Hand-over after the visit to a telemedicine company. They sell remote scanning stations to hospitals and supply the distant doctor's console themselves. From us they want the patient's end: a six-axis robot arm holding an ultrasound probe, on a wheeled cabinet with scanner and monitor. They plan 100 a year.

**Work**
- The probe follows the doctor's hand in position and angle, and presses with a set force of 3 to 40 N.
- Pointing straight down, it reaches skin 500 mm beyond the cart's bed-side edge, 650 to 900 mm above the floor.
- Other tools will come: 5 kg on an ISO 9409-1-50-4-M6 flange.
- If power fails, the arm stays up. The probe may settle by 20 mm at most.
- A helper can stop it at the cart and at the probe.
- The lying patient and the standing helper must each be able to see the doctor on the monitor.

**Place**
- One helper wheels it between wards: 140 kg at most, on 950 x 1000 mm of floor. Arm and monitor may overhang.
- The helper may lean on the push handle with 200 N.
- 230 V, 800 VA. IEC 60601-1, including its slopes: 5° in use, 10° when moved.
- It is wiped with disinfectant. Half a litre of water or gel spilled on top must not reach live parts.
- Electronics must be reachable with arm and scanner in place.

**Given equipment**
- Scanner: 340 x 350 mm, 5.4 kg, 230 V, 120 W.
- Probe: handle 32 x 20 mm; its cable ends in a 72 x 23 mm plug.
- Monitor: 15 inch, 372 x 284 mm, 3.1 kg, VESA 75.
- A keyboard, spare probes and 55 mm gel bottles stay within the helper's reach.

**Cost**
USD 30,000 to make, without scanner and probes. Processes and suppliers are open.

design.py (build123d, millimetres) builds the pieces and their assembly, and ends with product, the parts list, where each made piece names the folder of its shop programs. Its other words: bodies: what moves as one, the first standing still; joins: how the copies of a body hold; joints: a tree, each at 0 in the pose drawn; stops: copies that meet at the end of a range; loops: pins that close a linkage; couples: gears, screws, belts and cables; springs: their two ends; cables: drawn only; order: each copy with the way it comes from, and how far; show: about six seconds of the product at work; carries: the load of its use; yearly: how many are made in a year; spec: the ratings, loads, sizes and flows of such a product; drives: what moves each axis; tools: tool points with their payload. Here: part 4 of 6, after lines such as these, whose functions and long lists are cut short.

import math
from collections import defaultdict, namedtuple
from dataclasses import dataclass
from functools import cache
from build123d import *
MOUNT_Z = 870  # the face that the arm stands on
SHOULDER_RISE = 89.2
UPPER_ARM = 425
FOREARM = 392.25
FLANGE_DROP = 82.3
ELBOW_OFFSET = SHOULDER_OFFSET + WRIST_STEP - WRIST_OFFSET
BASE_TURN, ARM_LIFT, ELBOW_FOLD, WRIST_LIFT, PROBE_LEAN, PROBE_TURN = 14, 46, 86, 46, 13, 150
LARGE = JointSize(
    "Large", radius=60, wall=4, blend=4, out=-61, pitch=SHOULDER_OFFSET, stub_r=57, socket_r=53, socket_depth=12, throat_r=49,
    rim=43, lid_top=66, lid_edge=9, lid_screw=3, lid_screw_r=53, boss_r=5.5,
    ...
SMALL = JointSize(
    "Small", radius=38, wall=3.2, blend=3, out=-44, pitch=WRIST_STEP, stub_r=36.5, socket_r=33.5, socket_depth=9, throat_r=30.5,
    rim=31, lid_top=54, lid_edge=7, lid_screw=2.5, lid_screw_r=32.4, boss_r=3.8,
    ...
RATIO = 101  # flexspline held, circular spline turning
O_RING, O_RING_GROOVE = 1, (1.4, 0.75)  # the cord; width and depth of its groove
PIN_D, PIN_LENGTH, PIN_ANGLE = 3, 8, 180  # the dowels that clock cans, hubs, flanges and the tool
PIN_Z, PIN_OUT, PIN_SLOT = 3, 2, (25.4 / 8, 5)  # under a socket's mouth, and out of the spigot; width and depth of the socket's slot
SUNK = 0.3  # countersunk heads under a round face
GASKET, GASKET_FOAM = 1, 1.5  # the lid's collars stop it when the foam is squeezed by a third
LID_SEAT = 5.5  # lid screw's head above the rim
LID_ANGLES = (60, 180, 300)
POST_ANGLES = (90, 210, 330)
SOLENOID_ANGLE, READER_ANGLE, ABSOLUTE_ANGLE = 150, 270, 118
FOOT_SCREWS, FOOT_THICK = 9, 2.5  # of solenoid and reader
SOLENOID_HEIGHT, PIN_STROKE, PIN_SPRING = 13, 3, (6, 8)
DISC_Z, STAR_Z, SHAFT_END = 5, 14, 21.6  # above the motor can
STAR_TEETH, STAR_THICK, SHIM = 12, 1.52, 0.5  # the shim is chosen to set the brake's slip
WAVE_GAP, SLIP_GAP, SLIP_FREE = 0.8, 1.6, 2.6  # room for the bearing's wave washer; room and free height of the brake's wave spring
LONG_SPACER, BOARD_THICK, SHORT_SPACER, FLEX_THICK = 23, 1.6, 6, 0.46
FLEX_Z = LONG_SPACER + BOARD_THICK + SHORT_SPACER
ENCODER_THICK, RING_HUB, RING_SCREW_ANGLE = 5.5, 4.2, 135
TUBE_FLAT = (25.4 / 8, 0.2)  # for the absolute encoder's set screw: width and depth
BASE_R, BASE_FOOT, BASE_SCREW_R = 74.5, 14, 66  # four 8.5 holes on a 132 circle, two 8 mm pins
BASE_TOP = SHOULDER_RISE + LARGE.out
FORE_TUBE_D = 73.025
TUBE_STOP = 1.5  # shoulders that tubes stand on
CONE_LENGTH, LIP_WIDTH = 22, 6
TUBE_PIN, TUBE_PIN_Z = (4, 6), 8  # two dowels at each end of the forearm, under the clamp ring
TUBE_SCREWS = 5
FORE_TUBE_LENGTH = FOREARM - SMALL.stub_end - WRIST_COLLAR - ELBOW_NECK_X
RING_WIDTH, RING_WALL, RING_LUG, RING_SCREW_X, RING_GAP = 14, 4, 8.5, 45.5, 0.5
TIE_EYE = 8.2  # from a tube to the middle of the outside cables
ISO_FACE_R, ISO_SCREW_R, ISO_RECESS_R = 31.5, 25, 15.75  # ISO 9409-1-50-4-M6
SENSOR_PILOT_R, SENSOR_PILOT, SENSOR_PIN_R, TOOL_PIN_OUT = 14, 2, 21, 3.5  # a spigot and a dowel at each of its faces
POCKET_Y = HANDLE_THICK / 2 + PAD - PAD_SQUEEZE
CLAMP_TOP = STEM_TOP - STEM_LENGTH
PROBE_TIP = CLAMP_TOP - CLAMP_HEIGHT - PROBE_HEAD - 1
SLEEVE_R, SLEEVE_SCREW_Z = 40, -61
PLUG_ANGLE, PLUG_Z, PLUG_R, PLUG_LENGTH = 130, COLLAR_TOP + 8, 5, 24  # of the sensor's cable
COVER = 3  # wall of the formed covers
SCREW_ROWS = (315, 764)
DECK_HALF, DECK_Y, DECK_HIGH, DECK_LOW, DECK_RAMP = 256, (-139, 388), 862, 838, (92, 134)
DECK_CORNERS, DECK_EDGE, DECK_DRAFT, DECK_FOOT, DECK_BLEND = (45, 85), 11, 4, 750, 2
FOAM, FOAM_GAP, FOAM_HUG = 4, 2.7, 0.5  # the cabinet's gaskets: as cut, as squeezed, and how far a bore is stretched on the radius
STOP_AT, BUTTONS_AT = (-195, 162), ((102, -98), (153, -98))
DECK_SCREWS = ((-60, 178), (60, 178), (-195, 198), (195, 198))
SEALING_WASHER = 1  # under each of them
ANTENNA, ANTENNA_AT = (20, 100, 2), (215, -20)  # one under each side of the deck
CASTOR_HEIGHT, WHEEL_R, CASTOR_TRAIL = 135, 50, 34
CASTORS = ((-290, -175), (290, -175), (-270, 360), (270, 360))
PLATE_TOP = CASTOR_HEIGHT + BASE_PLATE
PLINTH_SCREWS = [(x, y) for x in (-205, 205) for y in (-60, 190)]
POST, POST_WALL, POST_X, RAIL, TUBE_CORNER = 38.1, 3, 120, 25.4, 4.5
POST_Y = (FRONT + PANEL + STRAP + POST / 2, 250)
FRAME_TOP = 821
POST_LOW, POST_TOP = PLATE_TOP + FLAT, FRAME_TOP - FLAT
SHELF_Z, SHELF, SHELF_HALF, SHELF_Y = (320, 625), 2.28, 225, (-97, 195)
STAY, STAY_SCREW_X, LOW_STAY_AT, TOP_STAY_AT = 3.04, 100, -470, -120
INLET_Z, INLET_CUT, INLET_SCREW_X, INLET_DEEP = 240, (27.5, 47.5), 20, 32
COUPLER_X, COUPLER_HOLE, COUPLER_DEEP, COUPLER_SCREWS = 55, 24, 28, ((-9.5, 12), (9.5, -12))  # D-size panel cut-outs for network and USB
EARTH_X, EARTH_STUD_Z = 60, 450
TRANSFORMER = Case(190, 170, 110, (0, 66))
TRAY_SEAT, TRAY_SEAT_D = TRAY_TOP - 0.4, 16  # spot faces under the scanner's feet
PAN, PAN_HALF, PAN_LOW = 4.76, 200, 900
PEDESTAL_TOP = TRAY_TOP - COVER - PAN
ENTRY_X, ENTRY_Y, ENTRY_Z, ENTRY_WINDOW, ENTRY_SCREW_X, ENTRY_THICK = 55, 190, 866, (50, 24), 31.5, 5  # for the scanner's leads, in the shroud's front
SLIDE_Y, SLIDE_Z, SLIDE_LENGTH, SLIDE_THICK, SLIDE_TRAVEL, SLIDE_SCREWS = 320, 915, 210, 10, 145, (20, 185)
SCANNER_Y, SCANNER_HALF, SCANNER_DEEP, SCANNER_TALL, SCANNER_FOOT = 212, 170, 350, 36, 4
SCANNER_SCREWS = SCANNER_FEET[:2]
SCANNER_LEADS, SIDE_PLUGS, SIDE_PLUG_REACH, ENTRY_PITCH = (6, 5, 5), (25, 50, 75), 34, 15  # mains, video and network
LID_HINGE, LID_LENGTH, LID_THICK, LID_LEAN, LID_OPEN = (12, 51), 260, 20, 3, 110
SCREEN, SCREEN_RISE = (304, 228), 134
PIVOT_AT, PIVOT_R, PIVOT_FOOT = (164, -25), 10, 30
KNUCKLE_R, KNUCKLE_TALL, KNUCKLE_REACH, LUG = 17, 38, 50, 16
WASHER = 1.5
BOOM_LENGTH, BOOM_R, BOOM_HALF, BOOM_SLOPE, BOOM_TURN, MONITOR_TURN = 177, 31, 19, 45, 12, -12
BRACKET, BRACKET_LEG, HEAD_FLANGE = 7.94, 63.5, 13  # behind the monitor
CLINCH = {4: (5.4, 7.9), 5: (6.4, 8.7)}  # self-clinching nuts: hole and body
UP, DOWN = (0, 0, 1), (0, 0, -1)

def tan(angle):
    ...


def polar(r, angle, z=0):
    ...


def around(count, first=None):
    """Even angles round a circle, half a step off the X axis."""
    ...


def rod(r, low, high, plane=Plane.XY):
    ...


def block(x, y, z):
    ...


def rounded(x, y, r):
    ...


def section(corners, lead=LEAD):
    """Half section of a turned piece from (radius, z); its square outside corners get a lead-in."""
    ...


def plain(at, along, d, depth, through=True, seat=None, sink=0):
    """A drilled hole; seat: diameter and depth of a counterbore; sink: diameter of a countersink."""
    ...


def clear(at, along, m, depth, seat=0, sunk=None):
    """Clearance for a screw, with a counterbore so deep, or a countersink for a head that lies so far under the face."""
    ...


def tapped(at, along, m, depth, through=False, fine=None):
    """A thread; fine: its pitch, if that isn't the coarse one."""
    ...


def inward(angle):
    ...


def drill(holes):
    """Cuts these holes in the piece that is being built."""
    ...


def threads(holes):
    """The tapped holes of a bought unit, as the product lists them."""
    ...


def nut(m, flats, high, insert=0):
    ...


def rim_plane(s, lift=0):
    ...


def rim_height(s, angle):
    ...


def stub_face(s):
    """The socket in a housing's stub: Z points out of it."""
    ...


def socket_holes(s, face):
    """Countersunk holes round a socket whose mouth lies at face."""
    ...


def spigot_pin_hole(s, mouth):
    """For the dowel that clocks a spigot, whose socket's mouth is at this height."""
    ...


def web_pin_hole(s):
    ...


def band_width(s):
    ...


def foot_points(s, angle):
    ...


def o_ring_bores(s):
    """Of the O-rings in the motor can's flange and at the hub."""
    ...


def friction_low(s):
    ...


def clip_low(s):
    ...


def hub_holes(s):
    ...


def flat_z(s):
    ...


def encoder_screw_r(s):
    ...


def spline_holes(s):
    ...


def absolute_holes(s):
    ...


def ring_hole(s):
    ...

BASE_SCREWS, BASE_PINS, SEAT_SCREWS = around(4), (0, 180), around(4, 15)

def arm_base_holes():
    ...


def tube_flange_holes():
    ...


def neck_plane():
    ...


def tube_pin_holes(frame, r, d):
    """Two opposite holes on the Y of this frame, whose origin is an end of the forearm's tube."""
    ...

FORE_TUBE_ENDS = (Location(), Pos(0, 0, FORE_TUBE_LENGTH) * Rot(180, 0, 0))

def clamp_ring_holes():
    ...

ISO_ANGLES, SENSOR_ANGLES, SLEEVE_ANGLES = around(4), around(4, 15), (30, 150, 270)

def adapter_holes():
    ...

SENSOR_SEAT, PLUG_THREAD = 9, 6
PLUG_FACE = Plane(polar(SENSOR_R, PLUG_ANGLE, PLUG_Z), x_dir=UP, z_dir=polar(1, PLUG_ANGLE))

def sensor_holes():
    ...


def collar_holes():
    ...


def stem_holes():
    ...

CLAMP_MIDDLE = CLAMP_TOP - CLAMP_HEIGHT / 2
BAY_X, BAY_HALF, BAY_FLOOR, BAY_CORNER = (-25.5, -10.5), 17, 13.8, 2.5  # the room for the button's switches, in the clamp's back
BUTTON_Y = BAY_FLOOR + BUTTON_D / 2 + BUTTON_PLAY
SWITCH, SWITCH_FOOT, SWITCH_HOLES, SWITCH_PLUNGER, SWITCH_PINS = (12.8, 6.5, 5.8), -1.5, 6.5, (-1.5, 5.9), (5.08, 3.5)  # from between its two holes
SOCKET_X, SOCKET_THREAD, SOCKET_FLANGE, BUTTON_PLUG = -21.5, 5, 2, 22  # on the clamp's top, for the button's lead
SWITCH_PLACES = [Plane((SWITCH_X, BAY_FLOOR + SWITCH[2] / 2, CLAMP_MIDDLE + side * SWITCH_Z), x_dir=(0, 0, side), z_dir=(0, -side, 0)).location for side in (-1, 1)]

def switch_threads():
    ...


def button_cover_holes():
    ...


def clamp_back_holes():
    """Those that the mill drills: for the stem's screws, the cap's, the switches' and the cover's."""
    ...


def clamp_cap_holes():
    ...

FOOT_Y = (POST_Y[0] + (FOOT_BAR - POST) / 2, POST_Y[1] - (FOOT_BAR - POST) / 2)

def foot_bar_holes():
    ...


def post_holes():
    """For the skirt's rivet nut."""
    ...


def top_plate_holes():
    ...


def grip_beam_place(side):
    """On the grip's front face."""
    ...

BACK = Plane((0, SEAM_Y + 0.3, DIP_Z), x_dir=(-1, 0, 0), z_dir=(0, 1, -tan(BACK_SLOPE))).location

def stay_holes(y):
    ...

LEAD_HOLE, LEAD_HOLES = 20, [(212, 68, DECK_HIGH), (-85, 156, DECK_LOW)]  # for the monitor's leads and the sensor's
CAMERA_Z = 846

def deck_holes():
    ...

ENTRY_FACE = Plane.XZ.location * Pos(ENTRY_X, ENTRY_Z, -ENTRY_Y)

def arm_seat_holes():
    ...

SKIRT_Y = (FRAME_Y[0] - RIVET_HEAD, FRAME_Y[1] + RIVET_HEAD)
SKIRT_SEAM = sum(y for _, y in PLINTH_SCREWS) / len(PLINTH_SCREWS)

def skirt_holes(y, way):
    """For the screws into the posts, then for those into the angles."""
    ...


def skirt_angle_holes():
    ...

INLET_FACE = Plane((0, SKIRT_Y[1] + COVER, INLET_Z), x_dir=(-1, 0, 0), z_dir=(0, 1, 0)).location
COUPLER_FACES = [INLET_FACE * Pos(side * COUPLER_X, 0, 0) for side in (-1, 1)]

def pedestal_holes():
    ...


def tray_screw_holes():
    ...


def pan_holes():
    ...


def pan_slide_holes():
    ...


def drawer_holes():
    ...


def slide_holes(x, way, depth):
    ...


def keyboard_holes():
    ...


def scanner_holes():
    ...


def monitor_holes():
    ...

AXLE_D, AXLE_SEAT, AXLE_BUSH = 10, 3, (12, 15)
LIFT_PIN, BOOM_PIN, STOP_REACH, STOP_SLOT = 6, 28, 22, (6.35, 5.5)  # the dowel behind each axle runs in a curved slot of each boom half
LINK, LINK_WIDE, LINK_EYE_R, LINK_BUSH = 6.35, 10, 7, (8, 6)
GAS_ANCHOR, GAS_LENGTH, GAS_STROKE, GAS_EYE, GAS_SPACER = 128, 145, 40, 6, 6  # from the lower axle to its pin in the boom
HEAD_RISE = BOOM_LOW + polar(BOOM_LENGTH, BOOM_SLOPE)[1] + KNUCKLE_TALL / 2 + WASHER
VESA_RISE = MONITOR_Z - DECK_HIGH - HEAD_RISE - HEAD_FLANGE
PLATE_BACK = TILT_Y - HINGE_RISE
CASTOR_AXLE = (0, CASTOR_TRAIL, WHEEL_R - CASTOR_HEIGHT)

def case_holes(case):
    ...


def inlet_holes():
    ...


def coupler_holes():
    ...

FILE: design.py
def make_antenna():
    with BuildPart() as strip:
        extrude(rounded(*((-size / 2, size / 2) for size in ANTENNA[:2]), 3), -ANTENNA[2])
    return strip.part


def entry_holes():
    return [clear((side * ENTRY_SCREW_X, 0, ENTRY_THICK), DOWN, 4, ENTRY_THICK) for side in (-1, 1)]


def make_cable_entry():
    """A frame with slit rubber inserts, which is closed round leads that have their plugs on. It is drawn in one piece"""
    with BuildPart() as entry:
        extrude(rounded((-38, 38), (-17, 17), 5), ENTRY_THICK)
        drill(entry_holes() + [plain((k * ENTRY_PITCH, 0, ENTRY_THICK), DOWN, d + 0.1, ENTRY_THICK) for k, d in zip((-1, 0, 1), SCANNER_LEADS)])
    return entry.part


def make_earth_stud():
    """Self-clinching; its head lies flush in the panel's outside."""
    with BuildPart() as stud:
        revolve(section([(0, 0), (2.5, 0), (2.5, 9.4), (1.9, 10), (0, 10)], 0), Axis.Z)
    return stud.part


def make_earth_lug():
    with BuildPart() as lug:
        extrude(rounded((-5, 16), (-5, 5), 4), 1)
        Hole(2.65)
    return lug.part


STOP_DEEP, STOP_BLOCK = 47, 38


def make_stop_switch():
    """For a 22 mm panel hole."""
    with BuildPart() as switch:
        revolve(section([(0, -13), (11, -13), (11, 0), (14.75, 0), (14.75, 11, 1.2), (0, 11)], 0), Axis.Z)
    return switch.part


def make_stop_head():
    with BuildPart() as head:
        revolve(section([(0, 11), (9, 11), (9, 20), (20, 20, 1.5), (20, 39, 9.5), (0, 39)], 0), Axis.Z)
    return head.part


def make_stop_nut():
    with BuildPart() as ring:
        add(rod(14.5, -8, -2))
        Hole(11)
        with PolarLocations(14.5, 12):
            Hole(1.45)
    return ring.part


def make_stop_contacts():
    with BuildPart() as contacts:
        extrude(Pos(0, 0, -13) * rounded((-14.75, 14.75), (-14.75, 14.75), 2), -6)
        add([block(x, (-STOP_BLOCK / 2, STOP_BLOCK / 2), (-STOP_DEEP, -19)) for x in ((-9.85, -0.15), (0.15, 9.85))])
        add([rod(3.25, -STOP_DEEP, 1 - STOP_DEEP, Plane((x, y, 0))) for x in (-5, 5) for y in (-14, 14)], mode=Mode.SUBTRACT)  # terminal screws
    return contacts.part


def make_deck_button():
    with BuildPart() as button:
        revolve(section([(0, -22), (7, -22), (7, -12), (8, -12), (8, 0), (9.5, 0), (8.5, 2), (6.5, 2), (6.5, 1.4), (6, 1.4), (6, 2.2), (0, 2.2)], 0), Axis.Z)
    return button.part


def make_button_nut():
    return nut(16, 19, 3)


TWIN_LEADS = (-3, 3)


def grommet(d, places):
    """Seals leads of this diameter in a hole of the deck."""
    r = LEAD_HOLE / 2
    with BuildPart() as plug:
        revolve(section([(0, 2), (0, -COVER - 2), (r + 2.5, -COVER - 2, 0.8), (r + 2.5, -COVER), (r, -COVER), (r, 0), (r + 2.5, 0), (r + 2.5, 2, 0.8)], 0), Axis.Z)
        with Locations([(0, y) for y in places]):
            Hole(d / 2 + 0.05)
    return plug.part


def make_grommet():
    return grommet(5, (0,))


def make_twin_grommet():
    return grommet(4.5, TWIN_LEADS)


def make_camera():
    """Z points out of the deck's front wall."""
    with BuildPart() as camera:
        extrude(rounded((-36, 36), (-10.5, 10.5), 9), 20)
        fillet(camera.faces().sort_by(Axis.Z)[-1].edges(), 5)
        add(rod(4.5, 18, 20), mode=Mode.SUBTRACT)
    return camera.part


def make_gel_bottle():
    """Stands on its nozzle's shoulder."""
    with BuildPart() as bottle:
        revolve(section([(0, -22), (2.5, -22), (5, -6), (10, -6), (10, 0), (24, 0), (27.5, 12, 8), (27.5, 145, 5), (0, 145)], 0), Axis.Z)
    return bottle.part


# ================================================================ the pieces' entries
DARK, DARK_PLASTIC, WHITE, WHITE_PAINT, FRAME_PAINT = "#4b4d52 paint", "#3d3f44 plastic", "#e6e6e8 plastic", "#e6e6e8 paint", "#9a9da2 paint"
AL, SHEET_AL, STEEL = "aluminium 6061-T6", "aluminium 5052-H32", "mild steel S235"
PIECES = {}


def made(material, finish, *names, **words):
    for name in names:
        PIECES[name] = {"folder": name.lower().replace(" ", "_"), "material": material, "finish": finish, **words}


def bought(name, what, material=None, finish=None, grams=None, **words):
    PIECES[name] = {k: v for k, v in dict(bought=what, material=material, finish=finish, grams=grams, **words).items() if v is not None}


def male(d, pitch, low, high):
    return [{"male": True, "d": d, "pitch": pitch, "from": (0, 0, low), "to": (0, 0, high)}]


for size, gear, motor, grams in ((LARGE, "25, 110 x 40, 100 to 1, 67 N m", "70 x 18, bore 40, 1.25 N m", (640, 560, 170, 240, 100, 115)), (SMALL, "14, 70 x 28.5, 100 to 1, 7.8 N m", "50 x 8, bore 26, 0.25 N m", (220, 140, 45, 40, 43, 33))):
    n, gear, motor = size.name, f"strain wave reducer, hat type with sealed crossed roller bearing, size {gear}", f"frameless torque motor {motor}, 48 V"
    made("aluminium A356", DARK, f"{n} housing")
    made(AL, "aluminium", f"{n} motor can", f"{n} seal carrier", f"{n} hub", f"{n} inner tube")
    made("steel C45", "steel", f"{n} motor shaft")
    made("steel C45", "blackened steel", f"{n} brake star")
    made("phosphor bronze", "bronze", f"{n} friction washer")
    made("stainless spring steel 301", "stainless steel", f"{n} flex plate")
    made("FR4", "green", f"{n} drive board")
    made("ABS", DARK_PLASTIC, f"{n} lid")
    made("foam", "#77797d rubber", f"{n} gasket")  # closed-cell EPDM
    made("rubber NBR", "#45474b rubber", f"{n} band")
    made("PTFE", "white plastic", f"{n} slide ring")
    bought(f"{n} flexspline", gear, "alloy steel", "grey steel", grams[0])
    bought(f"{n} circular spline", gear, "bearing steel", "bright steel", grams[1], threads=threads(spline_holes(size)))
    bought(f"{n} wave generator", gear, "alloy steel", "bright steel", grams[2])
    bought(f"{n} stator", motor, "laminated silicon steel", "steel", grams[3])
    bought(f"{n} windings", motor, "copper, potted", "copper", grams[4])
    bought(f"{n} rotor", motor, "steel ring with neodymium magnets", "nickel", grams[5])
    bearing = f"deep groove ball bearing {size.bearing}-2RS, {2 * size.shaft_r:g} x {2 * size.bearing_r:g} x {size.bearing_width}, sealed"
    bought(f"{n} inner ring", bearing, "bearing steel", "bright steel", 7 if size is LARGE else 2.5)
    bought(f"{n} outer ring", bearing, "bearing steel", "bright steel", 15 if size is LARGE else 5.5)
    bought(f"{n} shaft seal", "rotary shaft seal {} x {} x {}, type A, nbr".format(*size.seal), "rubber", "black rubber", 9.9 if size is LARGE else 2.6)
    for place, bore_d in zip(("carrier", "hub"), o_ring_bores(size)):
        bought(f"{n} {place} O-ring", f"ORING {bore_d:g}x{O_RING}")
    bought(f"{n} lead bush", f"insulating bush {size.winding - 0.5:g} x {size.winding + 0.5:g}, with collar", "PA6", "white plastic", 0.1)
    bought(f"{n} key", f"round-ended square key {size.key:.2f} x {size.cam_width - 2}", "steel C45", "steel", 0.6 if size is LARGE else 0.2)
    optical = f"optical encoder kit, 2500 lines, for a {2 * size.shaft_r:g} mm shaft, 5 V 0.03 A"
    absolute = f"absolute magnetic hollow-shaft encoder on its own bearing, 19 bit, multi-turn, with stored zero, bore {2 * size.tube_seat_r:g}, 5 V 0.03 A"
    bought(f"{n} encoder disc", optical, "aluminium", "black", 0.9 * size.shaft_r)
    bought(f"{n} encoder reader", optical, "PBT", "black plastic", 3)
    bought(f"{n} absolute ring", absolute, "steel", "black", 2.4 * size.tube_r, threads=threads([ring_hole(size)]))
    bought(f"{n} absolute reader", absolute, "aluminium", "#1f5a35 paint", 10, threads=threads(absolute_holes(size)))
    outer_d, strip, newtons = size.brake_spring
    bought(f"{n} slip spring", f"wave spring washer {2 * size.shaft_r + 0.4:g} x {outer_d} x {strip}, three waves, {SLIP_FREE} high free, {newtons} N at {SLIP_GAP}", "spring steel", "blackened steel", 2.1 if size is LARGE else 0.5, flexible=True)
    bought(f"{n} shim", f"shim ring {2 * size.shaft_r:g} x {outer_d} x {SHIM}, steel, DIN 988", "steel", "steel", 1.8 if size is LARGE else 0.9)
    bought(f"{n} wave washer", "wave spring washer for a bearing, {1} x {0} x {2}, {3} N".format(*size.preload), "spring steel", "bright steel", 0.9 if size is LARGE else 0.4, flexible=True)
    bought(f"{n} circlip", f"shaft circlip DIN 471 {2 * size.shaft_r:g} x {size.clip[0]:g}, groove {2 * size.groove_r:g} x {size.clip[0] + 0.1:g}", "spring steel", "blackened steel", 1.8 if size is LARGE else 0.8)
for name, material, finish, grams in (("Brake solenoid", "steel and copper", "zinc steel", 9), ("Brake pin", "hardened steel", "steel", 1), ("Brake spring", "spring steel", "steel", 0.1)):
    bought(name, "brake solenoid 48 V 2 W, continuous duty, with spring-applied pin, stroke 3", material, finish, grams)
for name, what, grams in (("Long spacer", "4.5 x 2.7 x 23", 0.6), ("Short spacer", "4.5 x 2.7 x 6", 0.2), ("Plinth spacer", "12 x 5.3 x 40", 10), ("Deck spacer", "12 x 5.3 x 14", 3.5)):
    bought(name, f"round spacer {what}", "aluminium", "aluminium", grams)

made("aluminium A356", DARK, "Elbow")
made(AL, DARK, "Arm base", "Tube flange", "Wrist flange", "Clamp ring")
made(AL, "aluminium", "Upper tube", "Forearm tube", "Tube lip", "Tool flange", "Adapter", "Tool collar", "Stem", "Clamp back", "Clamp cap", "Riser", "Head pin")
made("PA12", DARK_PLASTIC, "Sensor sleeve", "Arm seat", "Shroud", "Fan duct")
made("silicone", "#5f8f3a rubber", "Clamp pad")
made("PA12", "#c0281e plastic", "Tool button")
made(SHEET_AL, "aluminium", "Button cover", "Boom link")
made("foam", "black rubber", "Seat gasket", "Post gasket", "Duct gasket")  # closed-cell EPDM
made(STEEL, FRAME_PAINT, "Base plate", "Foot bar", "Post", "Rail", "Top plate", "Strap", "Grip beam", "Low stay", "Top stay")
made(SHEET_AL, FRAME_PAINT, "Pan")
made(STEEL, "#2f3033 paint", "Pedestal")
made("galvanised steel DX51D", "zinc steel", "Lower shelf", "Upper shelf", "Skirt angle")
made("ABS", WHITE, "Plinth", "Right cover", "Left cover", "Rear cover", "Tray")
made("ABS", "#343539 plastic", "Deck", "Front skirt", "Rear skirt")
made("PA12", "#c9cacd plastic", "Pocket")
made("PA12", WHITE, "Boom cover", "Right filler", "Left filler")
made("ABS", WHITE, "Cup")
made("rubber EPDM", "#8fb43c rubber", "Cup liner")
made(SHEET_AL, WHITE_PAINT, "Front panel", "Hook", "Drawer", "Monitor plate")
made("aluminium 6061-T4", WHITE_PAINT, "Grip")
made(AL, WHITE_PAINT, "Pivot foot", "Knuckle", "Boom half", "Monitor bracket")
made("stainless steel 303", "stainless steel", "Pivot post", "Boom axle")

bought("Base pin", "ISO2338 8x16")
bought("Tool pin", "ISO2338 6x12")
bought("Dowel", f"ISO2338 {PIN_D}x{PIN_LENGTH}")
bought("Tube pin", "ISO2338 {}x{}".format(*TUBE_PIN))
bought("Castor nut", "ISO7040 M12")
bought("Boom pin", f"ISO2338 {LIFT_PIN}x{BOOM_PIN}")
bought("Link pin", f"ISO2338 {LIFT_PIN}x{LUG}")
bought("Set screw", "ISO4026 M2x3")
bought("Earth stud", "STUD M5x10")
bought("Clinch nut M4", "CLINCH M4")
bought("Clinch nut M5", "CLINCH M5")
bought("Rivet nut", "blind rivet nut M5, flat head, sheet 0.5-3, steel", "steel", "zinc steel", 2, threads=threads([tapped((0, 0, -6.5), DOWN, 5, 5.5)]))
bought("Sealing washer", "NYLON M5", finish="black plastic")
bought("Nut M5", "ISO4032 M5")
bought("Nut M3", "ISO4032 M3")
bought("Upper tie", "cable tie 3.6 x 370", "PA6", "white plastic", 1, flexible=True)
bought("Lead tie", "cable tie 2.5 x 100", "PA6", "white plastic", 0.2, flexible=True)
bought("Forearm tie", "cable tie 3.6 x 300", "PA6", "white plastic", 1, flexible=True)
PLUG_SOCKET = {"male": False, "d": 8, "pitch": 1, "from": tuple(PLUG_FACE.origin), "to": tuple(PLUG_FACE.offset(-PLUG_THREAD - 1).origin)}
bought("Force sensor", "six-axis force and torque sensor, 150 N, 15 N m, 24 V 2 W, M8 socket", "aluminium", "aluminium", 200, threads=threads(sensor_holes()) + [PLUG_SOCKET])
bought("Sensor plug", "keyed M8 plug, 4 pins, moulded on an 8-core cable with a 4-core branch", "PUR", "black plastic", 6, threads=male(8, 1, -PLUG_THREAD, 0))
bought("Tool switch", "sealed snap-action switch 12.8 x 6.5 x 5.8, IP67, 1 NC, 30 V 0.5 A, solder tags", "PBT", "black plastic", 0.7)
bought("Button socket", "keyed M5 panel socket, 4 pins, IP67, with leads", "brass", "nickel", 2, threads=male(5, 0.5, -SOCKET_THREAD, 0) + male(5, 0.5, SOCKET_FLANGE, SOCKET_FLANGE + SOCKET_THREAD))
bought("Button plug", "keyed M5 plug, 4 pins, IP67, moulded on the sensor cable's branch", "PUR", "black plastic", 2, threads=[{**male(5, 0.5, 0, SOCKET_THREAD + 1)[0], "male": False}])
bought("Convex probe", "convex ultrasound probe, 2.5 to 5 MHz", "ABS", "#dcdcdc plastic", 110)
bought("Linear probe", "linear ultrasound probe, 5 to 12 MHz", "ABS", "#dcdcdc plastic", 90)
bought("Gel bottle", "ultrasound gel, 250 ml", "LDPE", "#dfe9f5 plastic", 270, prop=True)
CASTOR = "medical twin-wheel castor 100, M12 x 30, total lock, 100 kg"
bought("Castor stem", CASTOR, "steel", "zinc steel", 120, threads=male(12, 1.75, 2, 30))
bought("Castor fork", CASTOR, "PA6-GF30", "#d5d6d8 plastic", 280)
bought("Castor wheels", CASTOR, "polyurethane on PA6", "#6d7075 plastic", 380)
SLIDE = "telescopic ball slide 27 x 10 x 210, opens 145, with hold-in detent, 12 kg"
bought("Outer slide", SLIDE, "steel", "zinc steel", 92, threads=threads(slide_holes(0, -1, 3.5)))

bought("Inner slide", SLIDE, "steel", "zinc steel", 59, threads=threads(slide_holes(-SLIDE_THICK, 1, 6.45)))
bought("Keyboard", "compact keyboard with touch pad at its left, 352 x 136, USB 5 V", "ABS", "#4a4c50 plastic", 420, threads=threads(keyboard_holes()))
SCANNER = "portable ultrasound scanner, 15 inch, lid on torque hinges, 230 V 120 W"
bought("Scanner", SCANNER, "magnesium and ABS", "#85878b plastic", 4200, threads=threads(scanner_holes()))
bought("Scanner lid", SCANNER, "magnesium", "#8d8f93 paint", 1000)
bought("Scanner screen", SCANNER, "TFT panel", "#14161c plastic", 200)
bought("Monitor", "medical monitor 15 inch, VESA 75, 12 V 25 W", "ABS", WHITE, 2900, threads=threads(monitor_holes()))
bought("Monitor screen", "medical monitor 15 inch, VESA 75, 12 V 25 W", "TFT panel", "#14161c plastic", 200)
bought("Thrust washer", "acetal thrust washer 20.2 x 33 x 1.5", "acetal (POM)", "#c9cacd plastic", 1)
bought("Pivot shim", f"shim ring 20 x 28 x {SHIM}, steel, DIN 988", "steel", "steel", 1.2)
bought("Pivot spring", "wave spring washer 20.4 x 28 x 0.8, three waves, 2.15 high free, 450 N at 1.6", "spring steel", "blackened steel", 1.8, flexible=True)
bought("Axle bush", "wrapped composite bush {} x {} x {}".format(AXLE_D, *AXLE_BUSH), "steel, bronze and PTFE", "tin", 4)
bought("Link bush", "wrapped composite bush {} x {} x {}".format(LIFT_PIN, *LINK_BUSH), "steel, bronze and PTFE", "tin", 1)
bought("Lift washer", f"acetal thrust washer 10.2 x 20 x {WASHER}", "acetal (POM)", "#c9cacd plastic", 0.5)
bought("Lift spring", "disc spring DIN 2093 C, 20 x 10.2 x 0.5, 254 N", "spring steel", "blackened steel", 0.9, flexible=True)
bought("Gas spacer", f"round spacer 10 x 6.2 x {GAS_SPACER}", "PA6", "white plastic", 0.3)
for name, finish, grams in (("Gas tube", "black paint", 45), ("Gas rod", "chrome", 23)):
    bought(name, f"gas spring with eyes 6/15, stroke {GAS_STROKE}, length {GAS_LENGTH}, 320 N", "steel", finish, grams)
for name, grams in (("Fixed leaf", 125), ("Moving leaf", 83)):
    bought(name, "torque hinge 60 x 60, left, 4 N m, for M6", "zinc die-cast", "black", grams)
bought("Pivot cap", "end washer 6.4 x 28 x 2.5", "steel", "zinc steel", 11)
bought("Transformer", "medical isolation transformer in a case, 230 V to 230 V, 800 VA, with filter, fuses in both poles, thermal fuse and four outlets", "steel and copper", "#55585c paint", 9500)
bought("Controller", "robot controller 230 V, with 48 V 12 A and 24 V 2 A supplies, safety board and two-channel stop input", "steel", "#b9bcc0 paint", 11000)
bought("Computer", "industrial computer with video capture card and audio amplifier, 12 V 60 W", "aluminium", "#25262a paint", 2600)
bought("Router", "5G router with network switch, 12 V 12 W", "steel", "#25262a paint", 450)
bought("Power supply", "medical power supply in a closed case, 230 V to 12 V, 150 W", "aluminium", "aluminium", 480)
bought("Fan", "axial fan 80 x 80 x 25, 12 V 2 W, 64 m3/h", "PBT", "black plastic", 80)
bought("Speaker", "speech loudspeaker, 66 mm square frame, 8 ohm, 5 W", "steel", "black", 160)
for name, material, finish, grams in (("Mains inlet", "PA6", "black plastic", 28), ("Mains rocker", "PC", "red plastic", 1.5)):
    bought(name, "IEC appliance inlet with switch and fuse, C14, 10 A, screwed", material, finish, grams)
bought("Earth lug", "ring lug M5, 2.5 mm2", "copper", "tin", 1)
STOP = "emergency stop button 22 mm, 40 mm head, twist release, 2 NC"
bought("Stop switch", STOP, "PA6", "#e2c21c plastic", 14, threads=male(22, 1.5, -13, -0.5))
bought("Stop head", STOP, "PA6", "#c0281e plastic", 14)
bought("Stop contacts", STOP, "PA6", "grey plastic", 28)
bought("Stop nut", STOP, "PA6", "grey plastic", 4, threads=[{**male(22, 1.5, -8, -2)[0], "male": False}])
bought("Deck button", "flush metal push button 16 mm, 24 V, 1 NO", "stainless steel", "stainless steel", 12, threads=male(16, 1, -12, 0))
bought("Button nut", "panel nut M16 x 1", "brass", "nickel", 2, threads=[{**male(16, 1, 0, 3)[0], "male": False}])
for name, leads, finish in (("Grommet", "one 5 mm lead", "black rubber"), ("Twin grommet", "two 4.5 mm leads", "#a9abae rubber")):
    bought(name, f"slit sealing grommet for a 20 mm hole, 3 mm panel, for {leads}", "rubber EPDM", finish, 3.3, flexible=True)
bought("Cable entry", "split cable entry frame 76 x 34 with three sealing inserts, IP54", "PA6", "black plastic", 16)
bought("Inlet boot", "insulating boot for an IEC inlet with switch and fuse", "rubber EPDM", "black rubber", 8, flexible=True)
bought("Network coupler", "RJ45 panel feed-through, D size, with 4 kV isolation", "PA6", "black plastic", 18)
bought("USB coupler", "USB A panel feed-through, D size", "PA6", "black plastic", 18)
bought("Antenna", "adhesive 5G antenna 100 x 20, 600 to 6000 MHz, 50 ohm, with SMA lead", "ABS", "black plastic", 8)
bought("Thumb screw", "knurled thumb screw M4 x 12, low, head 16 x 3.5", "stainless steel 303", "stainless steel", 6.3, threads=male(4, 0.7, -12, 0))
bought("Camera", "USB camera with microphone and adhesive pad, 5 V 1 W", "ABS", "#1c1d20 plastic", 40)

# ================================================================ where each copy goes, what holds it, and in which order
PLACES, BODIES, JOINS, JOINTS, LOOPS, COUPLES, DRIVES, STOPS, SPRINGS, CABLES = defaultdict(list), {"cart": []}, [], [], [], [], [], [], [], []
SCREWS = {"Cap screw": "ISO4762 M", "Button screw": "ISO7380 M", "White screw": "ISO7380 M", "Sunk screw": "ISO10642 M", "Tapping screw": "TAPPING "}
HERE = Location()


def point(frame, p=(0, 0, 0)):
    return [round(v, 3) for v in (frame * Pos(*p)).position]


def way(frame, v=UP):
    return [round(c, 6) for c in (frame * Pos(*v)).position - frame.position]


class Bench:
    """A run of assembly steps, in one frame and for one body unless a step names another."""

    def __init__(self, name=None, frame=HERE, body="cart"):
        self.name, self.frame, self.body, self.steps = name, frame, body, []

    def copy(self, piece, at=HERE, body=None):
        PLACES[piece].append(self.frame * at)
        name = f"{piece}-{len(PLACES[piece])}"
        BODIES.setdefault(body or self.body, []).append(name)
        return name

    def step(self, copies, side=UP, travel=60, **words):
        self.steps.append({"put": copies, **(words if "in_place" in words or "path" in words or not self.steps else {"from": way(self.frame, side), "travel": travel, **words})})
        return copies

    def fit(self, piece, at=HERE, side=UP, travel=60, body=None, **words):
        return self.step([self.copy(piece, at, body)], side, travel, **words)[0]

    def fit_all(self, piece, places, side=UP, travel=60, body=None):
        return self.step([self.copy(piece, at, body) for at in places], side, travel)

    def take(self, group, side=UP, travel=60, **words):
        self.steps.append({"group": group.name, "steps": group.steps})
        self.steps.append({"put": [f"@{group.name}"], **(words or {"from": way(self.frame, side), "travel": travel})})

    def screws(self, kind, m, length, holes, at=HERE, body=None, path=None):
        """A screw in each of these clearance holes, its head on the hole's mouth or seat; path: its way out, where that isn't straight."""
        piece, ways = f"{kind} {SCREWS[kind][-1].strip()}{m}x{length}", defaultdict(list)
        bought(piece, f"{SCREWS[kind]}{m}x{length}", finish=WHITE_PAINT if kind == "White screw" else None)
        for hole in holes:
            under = hole.seat[1] if hole.seat else (hole.sink - 2.24 * m) / 2 if hole.sink else 0
            seat = at * Plane(Vector(hole.at) + Vector(hole.along) * under, z_dir=-Vector(hole.along)).location
            ways[tuple(way(seat))].append(self.copy(piece, seat, body))
        return [name for side, names in ways.items() for name in self.step(names, side, length + 2, **({"path": path} if path else {}))]

    def clinch(self, sheet, holes, at=HERE):
        """A self-clinching nut behind each of these holes that is meant for one."""
        for m, (d, _) in CLINCH.items():
            for along in sorted({h.along for h in holes if h.d == d}):
                places = [at * Plane(Vector(h.at) + Vector(along) * h.depth, z_dir=along).location for h in holes if (h.d, h.along) == (d, along)]
                join(self.fit_all(f"Clinch nut M{m}", places, way(places[0]), 5), sheet, "press")


def join(a, b, how):
    JOINS.extend([x, y, how] for x in ([a] if isinstance(a, str) else a) for y in ([b] if isinstance(b, str) else b))


def hinge(name, on, moves, frame, axis=UP, **words):
    JOINTS.append({"name": name, "type": "hinge", "on": on, "moves": moves, "at": point(frame), "axis": way(frame, axis), **words})


def flip(s):
    """From a joint's output frame to the housing whose socket takes its hub."""
    return Pos(0, 0, s.out) * stub_face(s).inverse()


# Frames of each joint's output side and housing.
OUT_1 = Pos(0, 0, MOUNT_Z + SHOULDER_RISE)
CASE_1 = OUT_1 * Rot(0, 0, 180 + BASE_TURN)
OUT_2 = CASE_1 * flip(LARGE).inverse()
CASE_2 = OUT_2 * Rot(0, 0, ARM_LIFT - 90)
CASE_3 = CASE_2 * Pos(UPPER_ARM, 0, 0) * Rot(0, 0, 180)
OUT_3 = CASE_2 * Pos(UPPER_ARM, 0, 0) * Rot(0, 0, -ELBOW_FOLD)
CASE_4 = OUT_3 * Pos(FOREARM, 0, -ELBOW_OFFSET) * Rot(0, 180, 0)
OUT_4 = CASE_4 * Rot(0, 0, -WRIST_LIFT)
CASE_5 = OUT_4 * flip(SMALL)
OUT_5 = CASE_5 * Rot(0, 0, -90 - PROBE_LEAN)
CASE_6 = OUT_5 * flip(SMALL)
TOOL = CASE_6 * Rot(0, 0, PROBE_TURN)
BOARDS = {}


def pin_in(bench, holder, hole, proud, at=HERE, body=None):
    """A dowel, pressed into this hole until it stands out so far."""
    place = at * Plane(Vector(hole.at) - Vector(hole.along) * proud, z_dir=hole.along).location
    name = bench.fit("Dowel", place, way(place, DOWN), PIN_LENGTH + 2, body)
    join(name, holder, "press")
    return name


def joint(name, s, case, link, out, next_link):
    """Builds one joint aside, all but its lid: its housing in the frame case on link, its hub in the frame out on next_link. All its screws go in with threadlocker."""
    n, spin, top = s.name, f"{name} rotor", s.can_top
    bench, turned = Bench(f"{name} joint", case, link), case.inverse() * out
    can = bench.fit(f"{n} motor can")
    join(bench.fit(f"{n} lead bush", Plane(polar(s.can_r, s.lead_angle, s.lead_z), z_dir=polar(1, s.lead_angle)).location, polar(1, s.lead_angle), 10), can, "glue")
    rear = bench.step([bench.copy(f"{n} outer ring", Pos(0, 0, s.rear_bearing)), bench.copy(f"{n} inner ring", Pos(0, 0, s.rear_bearing), spin)], DOWN)
    stack, _ = bench.step([bench.copy(f"{n} stator"), bench.copy(f"{n} windings")], DOWN)
    spindle = Bench(f"{name} spindle", case, spin)
    shaft, magnets = spindle.fit(f"{n} motor shaft"), spindle.fit(f"{n} rotor")
    bench.take(spindle, DOWN, 90)
    wall = Bench(f"{name} seal", case, link)
    carrier, seal = wall.fit(f"{n} seal carrier"), wall.fit(f"{n} shaft seal", Pos(0, 0, s.carrier_low) * Rot(180, 0, 0), DOWN, 10)
    bench.take(wall, DOWN)
    bench.fit(f"{n} carrier O-ring", Pos(0, 0, s.seat + O_RING_GROOVE[1] / 2), DOWN)
    feather = bench.fit(f"{n} key", side=(1, 0, 0), travel=10, body=spin)  # after the seal, whose lip it would cut
    hat, rigid, cam = bench.step([bench.copy(f"{n} flexspline"), bench.copy(f"{n} circular spline", turned, next_link), bench.copy(f"{n} wave generator", body=spin)], DOWN)
    outside = Bench(f"{name} housing", case, link)
    shell = outside.fit(f"{n} housing")
    pin_in(outside, shell, web_pin_hole(s), s.can_flange - 0.5)
    bench.take(outside, UP, 130)
    bench.screws("Cap screw", s.screw, s.gear_screw_length, [plain(polar(s.gear_screw_r, a, s.seat - s.gear_ring), UP, s.screw, 1) for a in around(s.gear_screws)])
    ring = bench.fit(f"{n} slide ring", side=DOWN, travel=10)
    output = Bench(f"{name} output", out, next_link)
    disc, tube = output.fit(f"{n} hub"), output.fit(f"{n} inner tube", turned.inverse() * Rot(0, 0, RING_SCREW_ANGLE), travel=20)
    pin_in(output, disc, spigot_pin_hole(s, s.out), PIN_OUT)
    output.fit(f"{n} wave washer", Pos(0, 0, s.front_bearing - WAVE_GAP), travel=130)
    output.fit(f"{n} hub O-ring", Pos(0, 0, s.out + O_RING_GROOVE[1] / 2), travel=130)
    front = bench.step([bench.copy(f"{n} outer ring", Pos(0, 0, s.front_bearing), next_link), bench.copy(f"{n} inner ring", Pos(0, 0, s.front_bearing), spin)], DOWN, 20)
    bench.take(output, DOWN, 140)
    bench.screws("Cap screw", s.screw, s.hub_screw_length, hub_holes(s)[:s.gear_screws], turned, next_link)
    reader_at, brake_at = (Rot(0, 0, a) * Pos(s.pin_r, 0, top) for a in (READER_ANGLE, SOLENOID_ANGLE))
    wheel, _ = bench.step([bench.copy(f"{n} encoder disc", body=spin), bench.copy(f"{n} encoder reader", reader_at)])
    coil, pin, spring = bench.step([bench.copy("Brake solenoid", brake_at), bench.copy("Brake pin", brake_at, f"{name} brake pin"), bench.copy("Brake spring", brake_at)])
    bench.screws("Cap screw", 2, 6, [plain(p + Vector(0, 0, FOOT_THICK), DOWN, 2, 1) for a in (READER_ANGLE, SOLENOID_ANGLE) for p in foot_points(s, a)])
    bench.fit(f"{n} friction washer", Pos(0, 0, friction_low(s)), body=spin)
    star = bench.fit(f"{n} brake star", Pos(0, 0, top + STAR_Z), body=f"{name} brake star")
    washer = bench.fit(f"{n} friction washer", Pos(0, 0, top + STAR_Z + STAR_THICK), body=spin)
    bench.fit(f"{n} slip spring", Pos(0, 0, clip_low(s) - SHIM - SLIP_GAP), body=spin)
    bench.fit(f"{n} shim", Pos(0, 0, clip_low(s) - SHIM), body=spin)
    clip = bench.fit(f"{n} circlip", Pos(0, 0, clip_low(s)), body=spin)
    bench.fit_all("Long spacer", [Pos(polar(s.post_r, a, top)) for a in POST_ANGLES])
    bench.fit(f"{n} drive board", Pos(0, 0, top + LONG_SPACER))
    bench.fit_all("Short spacer", [Pos(polar(s.post_r, a, s.board_top)) for a in POST_ANGLES])
    head = Bench(f"{name} encoder head", case * Pos(0, 0, top + FLEX_Z), link)
    head.fit(f"{n} flex plate")
    head.step([head.copy(f"{n} absolute reader", Pos(0, 0, FLEX_THICK)), head.copy(f"{n} absolute ring", Pos(0, 0, FLEX_THICK), next_link)])
    head.screws("Cap screw", 2, 4, [plain(polar(encoder_screw_r(s), a), UP, 2, 1) for a in (0, 180)])
    bench.take(head)
    aside = polar(1, RING_SCREW_ANGLE)
    bench.fit("Set screw", Plane(polar(s.tube_seat_r - TUBE_FLAT[1] + 3, RING_SCREW_ANGLE, flat_z(s)), z_dir=aside).location, aside, 5, next_link)
    bench.screws("Cap screw", 2.5, 35, [plain(polar(s.post_r, a, s.encoder_low), DOWN, 2.5, 1) for a in POST_ANGLES])
    for a, b, how in ((rear[0], can, "glue"), (front[0], disc, "glue"), ([rear[1], front[1]], shaft, "press"), ([stack, carrier], can, "glue"), (seal, carrier, "press"), ([magnets, wheel], shaft, "glue"),
                      (feather, shaft, "press"), (ring, shell, "press"), (disc, tube, "press"), (clip, shaft, "snap")):
        join(a, b, how)
    hinge(spin, link, spin, case)
    hinge(f"{name} brake slip", spin, f"{name} brake star", case, holds_by=[washer, star])
    JOINTS.append({"name": f"{name} brake", "type": "slide", "on": link, "moves": f"{name} brake pin", "at": point(case * brake_at), "axis": way(case), "range": [0, PIN_STROKE],
                   "holds_by": [coil, pin]})  # it is the coil's pull that holds the pin in, against its spring
    STOPS.extend({"joint": f"{name} brake", "at": at, "between": [pin, coil]} for at in (0, PIN_STROKE))
    SPRINGS.append({"copy": spring, "from": [link, point(case * brake_at, (0, 0, PIN_SPRING[0]))], "to": [f"{name} brake pin", point(case * brake_at, (0, 0, PIN_SPRING[1]))]})
    housed_first = list(BODIES).index(link) < list(BODIES).index(next_link)
    COUPLES.append({"follows": spin, "drive": name, "ratio": RATIO if housed_first else -RATIO, "between": [cam, rigid if housed_first else hat], "unit": True})
    DRIVES.append({"joint": name, "by": [stack, magnets], "rated": 67 if s is LARGE else 7.8, "peak": 150 if s is LARGE else 28, "speed": 90, "brake": True})
    BOARDS[name] = (s, case, link, out, next_link)
    return bench


def close_socket(bench, s, face, body):
    """The ring of screws in a socket whose mouth is at face, set with threadlocker, and the band over them."""
    bench.screws("Sunk screw", s.screw, s.socket_screw_length, socket_holes(s, face), body=body)
    return bench.fit(f"{s.name} band", face * Pos(0, 0, -band_width(s) - 0.1), body=body, in_place="opened")  # it is stretched over the link


for link_name in ("shoulder", "upper arm", "forearm", "wrist 1", "wrist 2", "tool"):
    BODIES[link_name] = []
line = Bench()

# ---------------------------------------------------------------- base and frame
line.fit("Base plate")
for k, (x, y) in enumerate(CASTORS, 1):
    top_face = Pos(x, y, CASTOR_HEIGHT)
    axle = top_face * Pos(CASTOR_AXLE) * Rot(0, 90, 0)
    line.step([line.copy("Castor stem", top_face), line.copy("Castor fork", top_face, f"fork {k}"), line.copy("Castor wheels", axle, f"wheels {k}")], DOWN)
    line.fit("Castor nut", Pos(x, y, PLATE_TOP))
    hinge(f"swivel {k}", "cart", f"fork {k}", top_face)  # the pedal's lock of swivel and wheel lies inside the castor
    hinge(f"wheel {k}", f"fork {k}", f"wheels {k}", axle)


def mount_case(bench, piece, case, z, screw):
    bench.fit(piece, Pos(0, 0, z))
    bench.screws("Button screw", 5, screw, case_holes(case), Pos(0, 0, z))


mount_case(line, "Transformer", TRANSFORMER, PLATE_TOP, 12)
line.fit_all("Plinth spacer", [Pos(*p, PLATE_TOP) for p in PLINTH_SCREWS])
line.fit("Plinth", travel=160)
for name, turn in (("right", 0), ("left", 180)):
    angle, at = Bench(f"{name} skirt angle"), Pos(0, SKIRT_SEAM, 0) * Rot(0, 0, turn)
    angle.clinch(angle.fit("Skirt angle", at), skirt_angle_holes(), at)
    line.take(angle)
    line.screws("Cap screw", 5, 55, skirt_angle_holes()[:2], at)

frame = Bench("frame")  # MIG welded in a jig, then powder coated
frame.fit("Top plate")
posts = frame.fit_all("Post", [Pos(x, y, POST_LOW) * Rot(0, 0, 180 * k) for k, y in enumerate(POST_Y) for x in (-POST_X, POST_X)], DOWN)
join(posts, "Top plate-1", "weld")
for k, y in enumerate(FOOT_Y):
    join(frame.fit("Foot bar", Pos(0, y, PLATE_TOP), DOWN), posts[2 * k:2 * k + 2], "weld")
for z in SHELF_Z:
    for k, side in enumerate((-1, 1)):
        join(frame.fit("Rail", Pos(side * POST_X, POST_Y[0] + POST / 2, z - RAIL / 2), (side, 0, 0)), posts[k::2], "weld")
join(frame.fit_all("Strap", [Pos(0, 0, z) for z in SCREW_ROWS], (0, -1, 0)), posts[:2], "weld")
for side, post in zip((-1, 1), posts[2:]):
    join(frame.fit("Grip beam", grip_beam_place(side), (side, 0, 0)), post, "weld")
for piece, y in (("Low stay", LOW_STAY_AT), ("Top stay", TOP_STAY_AT)):
    strip = frame.fit(piece, BACK, (0, 1, 0), 90)
    join(strip, posts[2:], "weld")
    frame.clinch(strip, stay_holes(y), BACK)
for post, at in zip(posts, PLACES["Post"]):
    mouth = at * Plane(post_holes()[0].at, z_dir=(0, -1, 0)).location
    join(frame.fit("Rivet nut", mouth, way(mouth), 15), post, "crimp")
line.take(frame, UP, 160)
for y in FOOT_Y:  # the seats of the earth lugs, the riser, the pedestal, the grip and the monitor's post are left bare, so that all metal is bonded
    line.screws("Cap screw", 8, 20, foot_bar_holes()[:2], Pos(0, y, PLATE_TOP), path=[[0, 0, 80]])
    line.fit("Earth lug", Pos(EARTH_X, y, POST_LOW) * Rot(0, 0, 180), travel=10)
    line.screws("Button screw", 5, 8, [plain((EARTH_X, y, POST_LOW + 1), DOWN, 5, 1)])
line.fit("Riser", Pos(0, 0, FRAME_TOP))
line.screws("Cap screw", 8, 25, top_plate_holes()[:4])
join(line.fit_all("Base pin", [Pos(polar(BASE_SCREW_R, a, MOUNT_Z - 8)) for a in BASE_PINS]), "Riser-1", "press")
PIVOT = Pos(*PIVOT_AT, DECK_HIGH)
line.fit("Pivot post", PIVOT)
line.screws("Cap screw", 10, 25, top_plate_holes()[4:5])
stand = Bench("pedestal")
stand.clinch(stand.fit("Pedestal"), pedestal_holes())
line.take(stand)
line.screws("Button screw", 5, 12, pedestal_holes()[:4])

# ---------------------------------------------------------------- skirt and deck
line.fit("Front skirt", side=(0, -1, 0), travel=240)
line.screws("Button screw", 5, 16, skirt_holes(SKIRT_Y[0], -1)[:2])
line.screws("Button screw", 5, 8, skirt_holes(SKIRT_Y[0], -1)[2:])
back_skirt = Bench("rear skirt")
back_skirt.fit("Rear skirt")
back_skirt.step([back_skirt.copy("Mains inlet", INLET_FACE), back_skirt.copy("Mains rocker", INLET_FACE * Pos(0, 14, 2) * Rot(0, -9, 0))], (0, 1, 0))
back_skirt.screws("Sunk screw", 3, 10, inlet_holes(), INLET_FACE)
for piece, face in zip(("Network coupler", "USB coupler"), COUPLER_FACES):
    back_skirt.fit(piece, face, (0, 1, 0))
    back_skirt.screws("Sunk screw", 3, 10, coupler_holes(), face)
nut_places = [INLET_FACE * Pos(x, 0) for x in (-INLET_SCREW_X, INLET_SCREW_X)] + [face * Pos(*p) for face in COUPLER_FACES for p in COUPLER_SCREWS]
back_skirt.fit_all("Nut M3", [at * Pos(0, 0, -COVER - 2.4) for at in nut_places], (0, -1, 0), 40)
join(back_skirt.fit("Inlet boot", INLET_FACE, (0, -1, 0), 30), "Mains inlet-1", "press")
line.take(back_skirt, (0, 1, 0), 240)
line.screws("Button screw", 5, 16, skirt_holes(SKIRT_Y[1], 1)[:2])
line.screws("Button screw", 5, 8, skirt_holes(SKIRT_Y[1], 1)[2:])
line.fit_all("Deck spacer", [Pos(*p, FRAME_TOP) for p in DECK_SCREWS])
top = Bench("deck")
top.fit("Deck")
top.step([top.copy(piece, Pos(*STOP_AT, DECK_LOW)) for piece in ("Stop switch", "Stop head")])
top.fit("Stop nut", Pos(*STOP_AT, DECK_LOW - COVER + 2), DOWN)
top.fit("Stop contacts", Pos(*STOP_AT, DECK_LOW) * Rot(0, 0, 90), DOWN)
top.fit_all("Deck button", [Pos(*p, DECK_HIGH) for p in BUTTONS_AT])
top.fit_all("Button nut", [Pos(*p, DECK_HIGH - COVER - 3) for p in BUTTONS_AT], DOWN)
join(top.fit("Twin grommet", Pos(LEAD_HOLES[0]), travel=10), "Deck-1", "press")  # a grommet goes in folded, and springs open in its hole
top.fit("Grommet", Pos(LEAD_HOLES[1]), travel=10)
ANTENNAS = [Pos(side * ANTENNA_AT[0], ANTENNA_AT[1], DECK_HIGH - COVER) for side in (-1, 1)]
join(top.fit_all("Antenna", ANTENNAS, DOWN) + [top.fit("Shroud")], "Deck-1", "glue")
top.fit("Cable entry", ENTRY_FACE, (0, -1, 0), 20)
top.screws("Tapping screw", 4.2, 13, entry_holes(), ENTRY_FACE)
CAMERA_FACE = Pos(0, DECK_Y[0] + (CAMERA_Z - DECK_FOOT) * tan(DECK_DRAFT), CAMERA_Z) * Rot(90 - DECK_DRAFT, 0, 0)
join(top.fit("Camera", CAMERA_FACE, (0, -1, 0)), "Deck-1", "glue")
line.take(top, UP, 200)
line.fit_all("Sealing washer", [Pos(*p, DECK_LOW) for p in DECK_SCREWS], travel=10)
line.screws("Button screw", 5, 25, deck_holes()[:len(DECK_SCREWS)], Pos(0, 0, SEALING_WASHER))
SQUEEZED = Pos(0, 0, (FOAM_GAP - FOAM) / 2)  # a gasket is drawn as cut, into both faces that press it
line.fit("Seat gasket", Pos(0, 0, DECK_HIGH) * SQUEEZED, travel=20)
line.fit("Post gasket", PIVOT * SQUEEZED, travel=80)

# ---------------------------------------------------------------- the arm, from the base out
line.fit("Arm base", Pos(0, 0, MOUNT_Z))
line.screws("Cap screw", 8, 20, arm_base_holes()[:4], Pos(0, 0, MOUNT_Z))
line.fit("Arm seat", Pos(0, 0, MOUNT_Z))
line.screws("Sunk screw", 3, 8, arm_seat_holes(), Pos(0, 0, MOUNT_Z))
arm = Bench("arm")  # it is built on the bench, where a driver reaches all round its sockets
arm.take(joint("base", LARGE, CASE_1, "shoulder", OUT_1, "cart"))
arm.take(joint("shoulder", LARGE, CASE_2, "upper arm", OUT_2, "shoulder"), way(CASE_2), 30)
close_socket(arm, LARGE, CASE_1 * stub_face(LARGE), "shoulder")

UPPER_START, UPPER_END = CASE_2 * stub_face(LARGE), CASE_3 * stub_face(LARGE)
upper = Bench("upper tube", UPPER_START, "upper arm")
tube_copy = upper.fit("Upper tube", Pos(0, 0, TUBE_STOP - LARGE.socket_depth))
for end, side in ((HERE, DOWN), (UPPER_START.inverse() * UPPER_END, UP)):
    lip_copy, flange_copy = upper.fit("Tube lip", end * Pos(0, 0, CONE_LENGTH), side), upper.fit("Tube flange", end, side)
    join([lip_copy, flange_copy], tube_copy, "glue")
    upper.screws("Sunk screw", 4, 14, tube_flange_holes()[-TUBE_SCREWS:], end)
    pin_in(upper, flange_copy, spigot_pin_hole(LARGE, 0), PIN_OUT, end)
arm.take(upper, way(UPPER_START), 30)
close_socket(arm, LARGE, UPPER_START, "upper arm")
arm.take(joint("elbow", LARGE, CASE_3, "upper arm", OUT_3, "forearm"), way(UPPER_START), 30)
close_socket(arm, LARGE, UPPER_END, "upper arm")

NECK, WRIST_START = OUT_3 * neck_plane().location, CASE_4 * stub_face(SMALL)
lower = Bench("forearm", NECK, "forearm")
elbow_copy, tube_copy = lower.fit("Elbow", neck_plane().location.inverse()), lower.fit("Forearm tube")
flange_copy = lower.fit("Wrist flange", NECK.inverse() * WRIST_START)
join([elbow_copy, flange_copy], tube_copy, "glue")
pin_in(lower, flange_copy, spigot_pin_hole(SMALL, 0), PIN_OUT, NECK.inverse() * WRIST_START)
for end, spigot in zip(FORE_TUBE_ENDS, (elbow_copy, flange_copy)):  # they go in while the glue is wet
    for hole in tube_pin_holes(end, FORE_TUBE_D / 2 - SUNK, TUBE_PIN[0]):
        join(lower.fit("Tube pin", Plane(hole.at, z_dir=hole.along).location, -Vector(hole.along), 10), spigot, "press")
for z in (1, FORE_TUBE_LENGTH - RING_WIDTH - 1):
    halves = [Pos(0, 0, z) * Rot(0, 0, a) for a in (0, 180)]
    join([lower.fit("Clamp ring", at, way(at, (0, 1, 0))) for at in halves], tube_copy, "clamp")
    for at in halves:
        lower.screws("Cap screw", 4, 16, clamp_ring_holes()[:1], at)
arm.take(lower, way(OUT_3, DOWN), 30)
close_socket(arm, LARGE, OUT_3 * Pos(0, 0, LARGE.out), "forearm")
arm.take(joint("wrist 1", SMALL, CASE_4, "forearm", OUT_4, "wrist 1"), way(NECK), 20)
close_socket(arm, SMALL, WRIST_START, "forearm")
arm.take(joint("wrist 2", SMALL, CASE_5, "wrist 1", OUT_5, "wrist 2"), way(OUT_4, DOWN), 20)
close_socket(arm, SMALL, CASE_5 * stub_face(SMALL), "wrist 1")
arm.take(joint("wrist 3", SMALL, CASE_6, "wrist 2", TOOL, "tool"), way(OUT_5, DOWN), 20)
close_socket(arm, SMALL, CASE_6 * stub_face(SMALL), "wrist 2")
for size, case, link, *_ in BOARDS.values():  # each lead is threaded, plug first, as its joint goes on; the lids close when all are plugged in
    lids = Bench(frame=case, body=link)
    lids.steps = arm.steps
    lids.fit(f"{size.name} gasket", rim_plane(size, (GASKET - GASKET_FOAM) / 2).location, travel=40)
    lids.fit(f"{size.name} lid", travel=40)
    lids.screws("Cap screw", size.lid_screw, 12, [plain(polar(size.lid_screw_r, a, rim_height(size, a) + LID_SEAT), DOWN, size.lid_screw, 1) for a in LID_ANGLES], path=[way(case, (0, 0, 40))])
line.take(arm, UP, 30)
close_socket(line, LARGE, Pos(0, 0, MOUNT_Z + BASE_TOP), "cart")

# The bare joints turn 360 each way. These are the controller's limits, counted from the arm stretched out level toward the bed; the two outside cables have slack
# for all of them together. At base -45 the shoulder's lid is 5 from the tray, and the links meet beyond elbow 160. Ranges count from the pose as drawn.
for name, on, moves, axis_frame, drawn, limits in (("base", "cart", "shoulder", CASE_1, BASE_TURN, (-45, 90)), ("shoulder", "shoulder", "upper arm", CASE_2, ARM_LIFT, (-15, 105)),
                                                   ("elbow", "upper arm", "forearm", CASE_3, -ELBOW_FOLD, (-160, 160)), ("wrist 1", "forearm", "wrist 1", CASE_4, -WRIST_LIFT, (-180, 45)),
                                                   ("wrist 2", "wrist 1", "wrist 2", CASE_5, -90 - PROBE_LEAN, (-180, 0)), ("wrist 3", "wrist 2", "tool", CASE_6, PROBE_TURN, (-30, 330))):
    hinge(name, on, moves, axis_frame, range=[limit - drawn for limit in limits])

# ---------------------------------------------------------------- tool
hand = Bench(frame=TOOL, body="tool")
hand.steps = line.steps
hand.fit("Tool flange", side=DOWN, travel=20)
close_socket(hand, SMALL, Pos(0, 0, SMALL.out), "tool")
join(hand.fit("Tool pin", Pos(polar(ISO_SCREW_R, 90, -FLANGE_DROP - 5.5)), DOWN, 20), "Tool flange-1", "press")
hand.fit("Adapter", side=DOWN, travel=20)
hand.screws("Sunk screw", 6, 16, adapter_holes()[:4])
pin_in(hand, "Adapter-1", adapter_holes()[-1], TOOL_PIN_OUT)
hand.fit("Force sensor", side=DOWN, travel=20)
hand.screws("Cap screw", 4, 20, sensor_holes()[:4])
hand.fit("Sensor sleeve", side=DOWN, travel=75)
hand.screws("Sunk screw", 3, 8, [clear(polar(SLEEVE_R, a, SLEEVE_SCREW_Z), inward(a), 3, 4, sunk=SUNK) for a in SLEEVE_ANGLES])

hand.fit("Sensor plug", PLUG_FACE.location, polar(1, PLUG_ANGLE), 20)
neck = Bench("tool collar", TOOL, "tool")
pin_in(neck, neck.fit("Tool collar"), collar_holes()[-1], TOOL_PIN_OUT)
hand.take(neck, DOWN, 20)
hand.screws("Cap screw", 4, 16, collar_holes()[:3])
pinned = Bench("stem", TOOL, "tool")
stem_copy = pinned.fit("Stem")
for hole in stem_holes()[2:]:
    pin_in(pinned, stem_copy, hole, TOOL_PIN_OUT)
hand.take(pinned, DOWN, 20)
holder = Bench("probe holder", TOOL, "tool")
back_half = holder.fit("Clamp back")
holder.fit("Tool button", Pos(BAY_X[0], BUTTON_Y, CLAMP_MIDDLE) * Rot(0, -90, 0), path=[way(TOOL, (6, 0, 0)), way(TOOL, (0, 15, 0))])
holder.fit_all("Tool switch", SWITCH_PLACES, (0, 1, 0), 15)
holder.screws("Cap screw", 2, 10, [plain(Vector(hole.at) + Vector(0, SWITCH[2], 0), hole.along, 2, 1) for hole in switch_threads()])
SOCKET_AT = Pos(SOCKET_X, BUTTON_Y, CLAMP_TOP)
holder.fit("Button socket", SOCKET_AT, travel=10)  # its four leads are soldered to the switches and sleeved while the bay is open
holder.fit("Button cover", side=(0, 1, 0), travel=10)
holder.screws("Button screw", 3, 6, button_cover_holes())
join(holder.fit("Clamp pad", Pos(0, POCKET_Y, CLAMP_MIDDLE) * Rot(90, 0, 0), (0, -1, 0), 30), back_half, "glue")
hand.take(holder, DOWN, 20)
hand.screws("Cap screw", 4, 65, clamp_back_holes()[:2])
hand.fit("Button plug", SOCKET_AT * Pos(0, 0, SOCKET_FLANGE), path=[way(TOOL, (0, 0, 7)), way(TOOL, (-30, 0, 0))])
hand.fit("Convex probe", Pos(0, 0, PROBE_TIP), (0, -1, 0), 50)
jaw = Bench("clamp cap", TOOL, "tool")
join(jaw.fit("Clamp cap"), jaw.fit("Clamp pad", Pos(0, -POCKET_Y, CLAMP_MIDDLE) * Rot(-90, 0, 0), (0, 1, 0), 30), "glue")
hand.take(jaw, (0, -1, 0), 30)
hand.screws("Cap screw", 5, 20, clamp_cap_holes())
UPPER_TIES = [UPPER_START * Pos(0, 0, z) * Rot(0, 0, -30) for z in (65, UPPER_ARM - 2 * LARGE.stub_end - 65)]
FORE_TIES = [NECK * Pos(0, 0, z) * Rot(0, 0, 25) for z in (RING_WIDTH + 3, FORE_TUBE_LENGTH - RING_WIDTH - 7)]
for piece, places, body, tube_copy in (("Upper tie", UPPER_TIES, "upper arm", "Upper tube-1"), ("Forearm tie", FORE_TIES, "forearm", "Forearm tube-1")):
    join([line.fit(piece, at, body=body, in_place="tied") for at in places], tube_copy, "tie")
line.fit("Lead tie", FORE_TIES[0] * Pos(FORE_TUBE_D / 2 + TIE_EYE, 0, FORE_TUBE_LENGTH / 2 - RING_WIDTH), body="forearm", in_place="tied")

# ---------------------------------------------------------------- tray, drawer, scanner
keys_in = Bench("drawer", body="drawer")
keys_in.fit("Drawer")
for side in (1, -1):
    slide_at = Pos(side * (PAN_HALF - PAN), SLIDE_Y, SLIDE_Z) * Rot(0, 90 - 90 * side, 0)
    keys_in.step([keys_in.copy("Outer slide", slide_at, "cart"), keys_in.copy("Inner slide", slide_at)], (side, 0, 0))
keys_in.screws("Button screw", 4, 6, drawer_holes()[:4])
keys_in.fit("Keyboard")
keys_in.screws("Button screw", 3, 6, drawer_holes()[4:])
desk = Bench("tray")
desk.fit("Pan")
desk.take(keys_in, DOWN)
desk.screws("Button screw", 4, 8, pan_slide_holes())
desk.fit("Tray")
desk.screws("Button screw", 4, 8, tray_screw_holes())
line.take(desk)
line.screws("Button screw", 5, 10, pan_holes()[:4])
SCANNER_AT = Pos(0, SCANNER_Y, TRAY_SEAT)
LID = SCANNER_AT * Pos(0, *LID_HINGE) * Rot(LID_LEAN, 0, 0)
line.step([line.copy("Scanner", SCANNER_AT), line.copy("Scanner lid", LID, "scanner lid"), line.copy("Scanner screen", LID * Pos(0, LID_THICK / 2 - 1.5, SCREEN_RISE), "scanner lid")])
thumb_screws = [line.copy("Thumb screw", Plane((x, SCANNER_Y + y, PEDESTAL_TOP), z_dir=DOWN).location) for x, y in SCANNER_SCREWS]
line.step(thumb_screws, DOWN, 40, aside={name: [0, SLIDE_TRAVEL, 0] for name in BODIES["drawer"]})  # from below, with the drawer pulled out
JOINTS.append({"name": "drawer", "type": "slide", "on": "cart", "moves": "drawer", "at": [0, SLIDE_Y, SLIDE_Z], "axis": [0, 1, 0], "range": [0, SLIDE_TRAVEL], "holds_by": ["Inner slide-1", "Outer slide-1"]})
STOPS += [{"joint": "drawer", "at": at, "between": ["Inner slide-1", "Outer slide-1"]} for at in (0, SLIDE_TRAVEL)]
hinge("scanner lid", "cart", "scanner lid", LID, (1, 0, 0), range=[-90 - LID_LEAN, LID_OPEN - 90 - LID_LEAN], holds_by=["Scanner lid-1", "Scanner-1"])

# ---------------------------------------------------------------- monitor and its support
BOOM = PIVOT * Rot(0, 0, BOOM_TURN)
HEAD_X = 2 * KNUCKLE_REACH + polar(BOOM_LENGTH, BOOM_SLOPE)[0]
HEAD = BOOM * Pos(HEAD_X, 0, HEAD_RISE) * Rot(0, 0, MONITOR_TURN)
BRACKET_AT = HEAD * Pos(0, 0, HEAD_FLANGE)
PLATE_AT = BRACKET_AT * Pos(0, PLATE_BACK, 0)
SCREEN_BACK = PLATE_AT * Pos(0, -BRACKET, VESA_RISE)
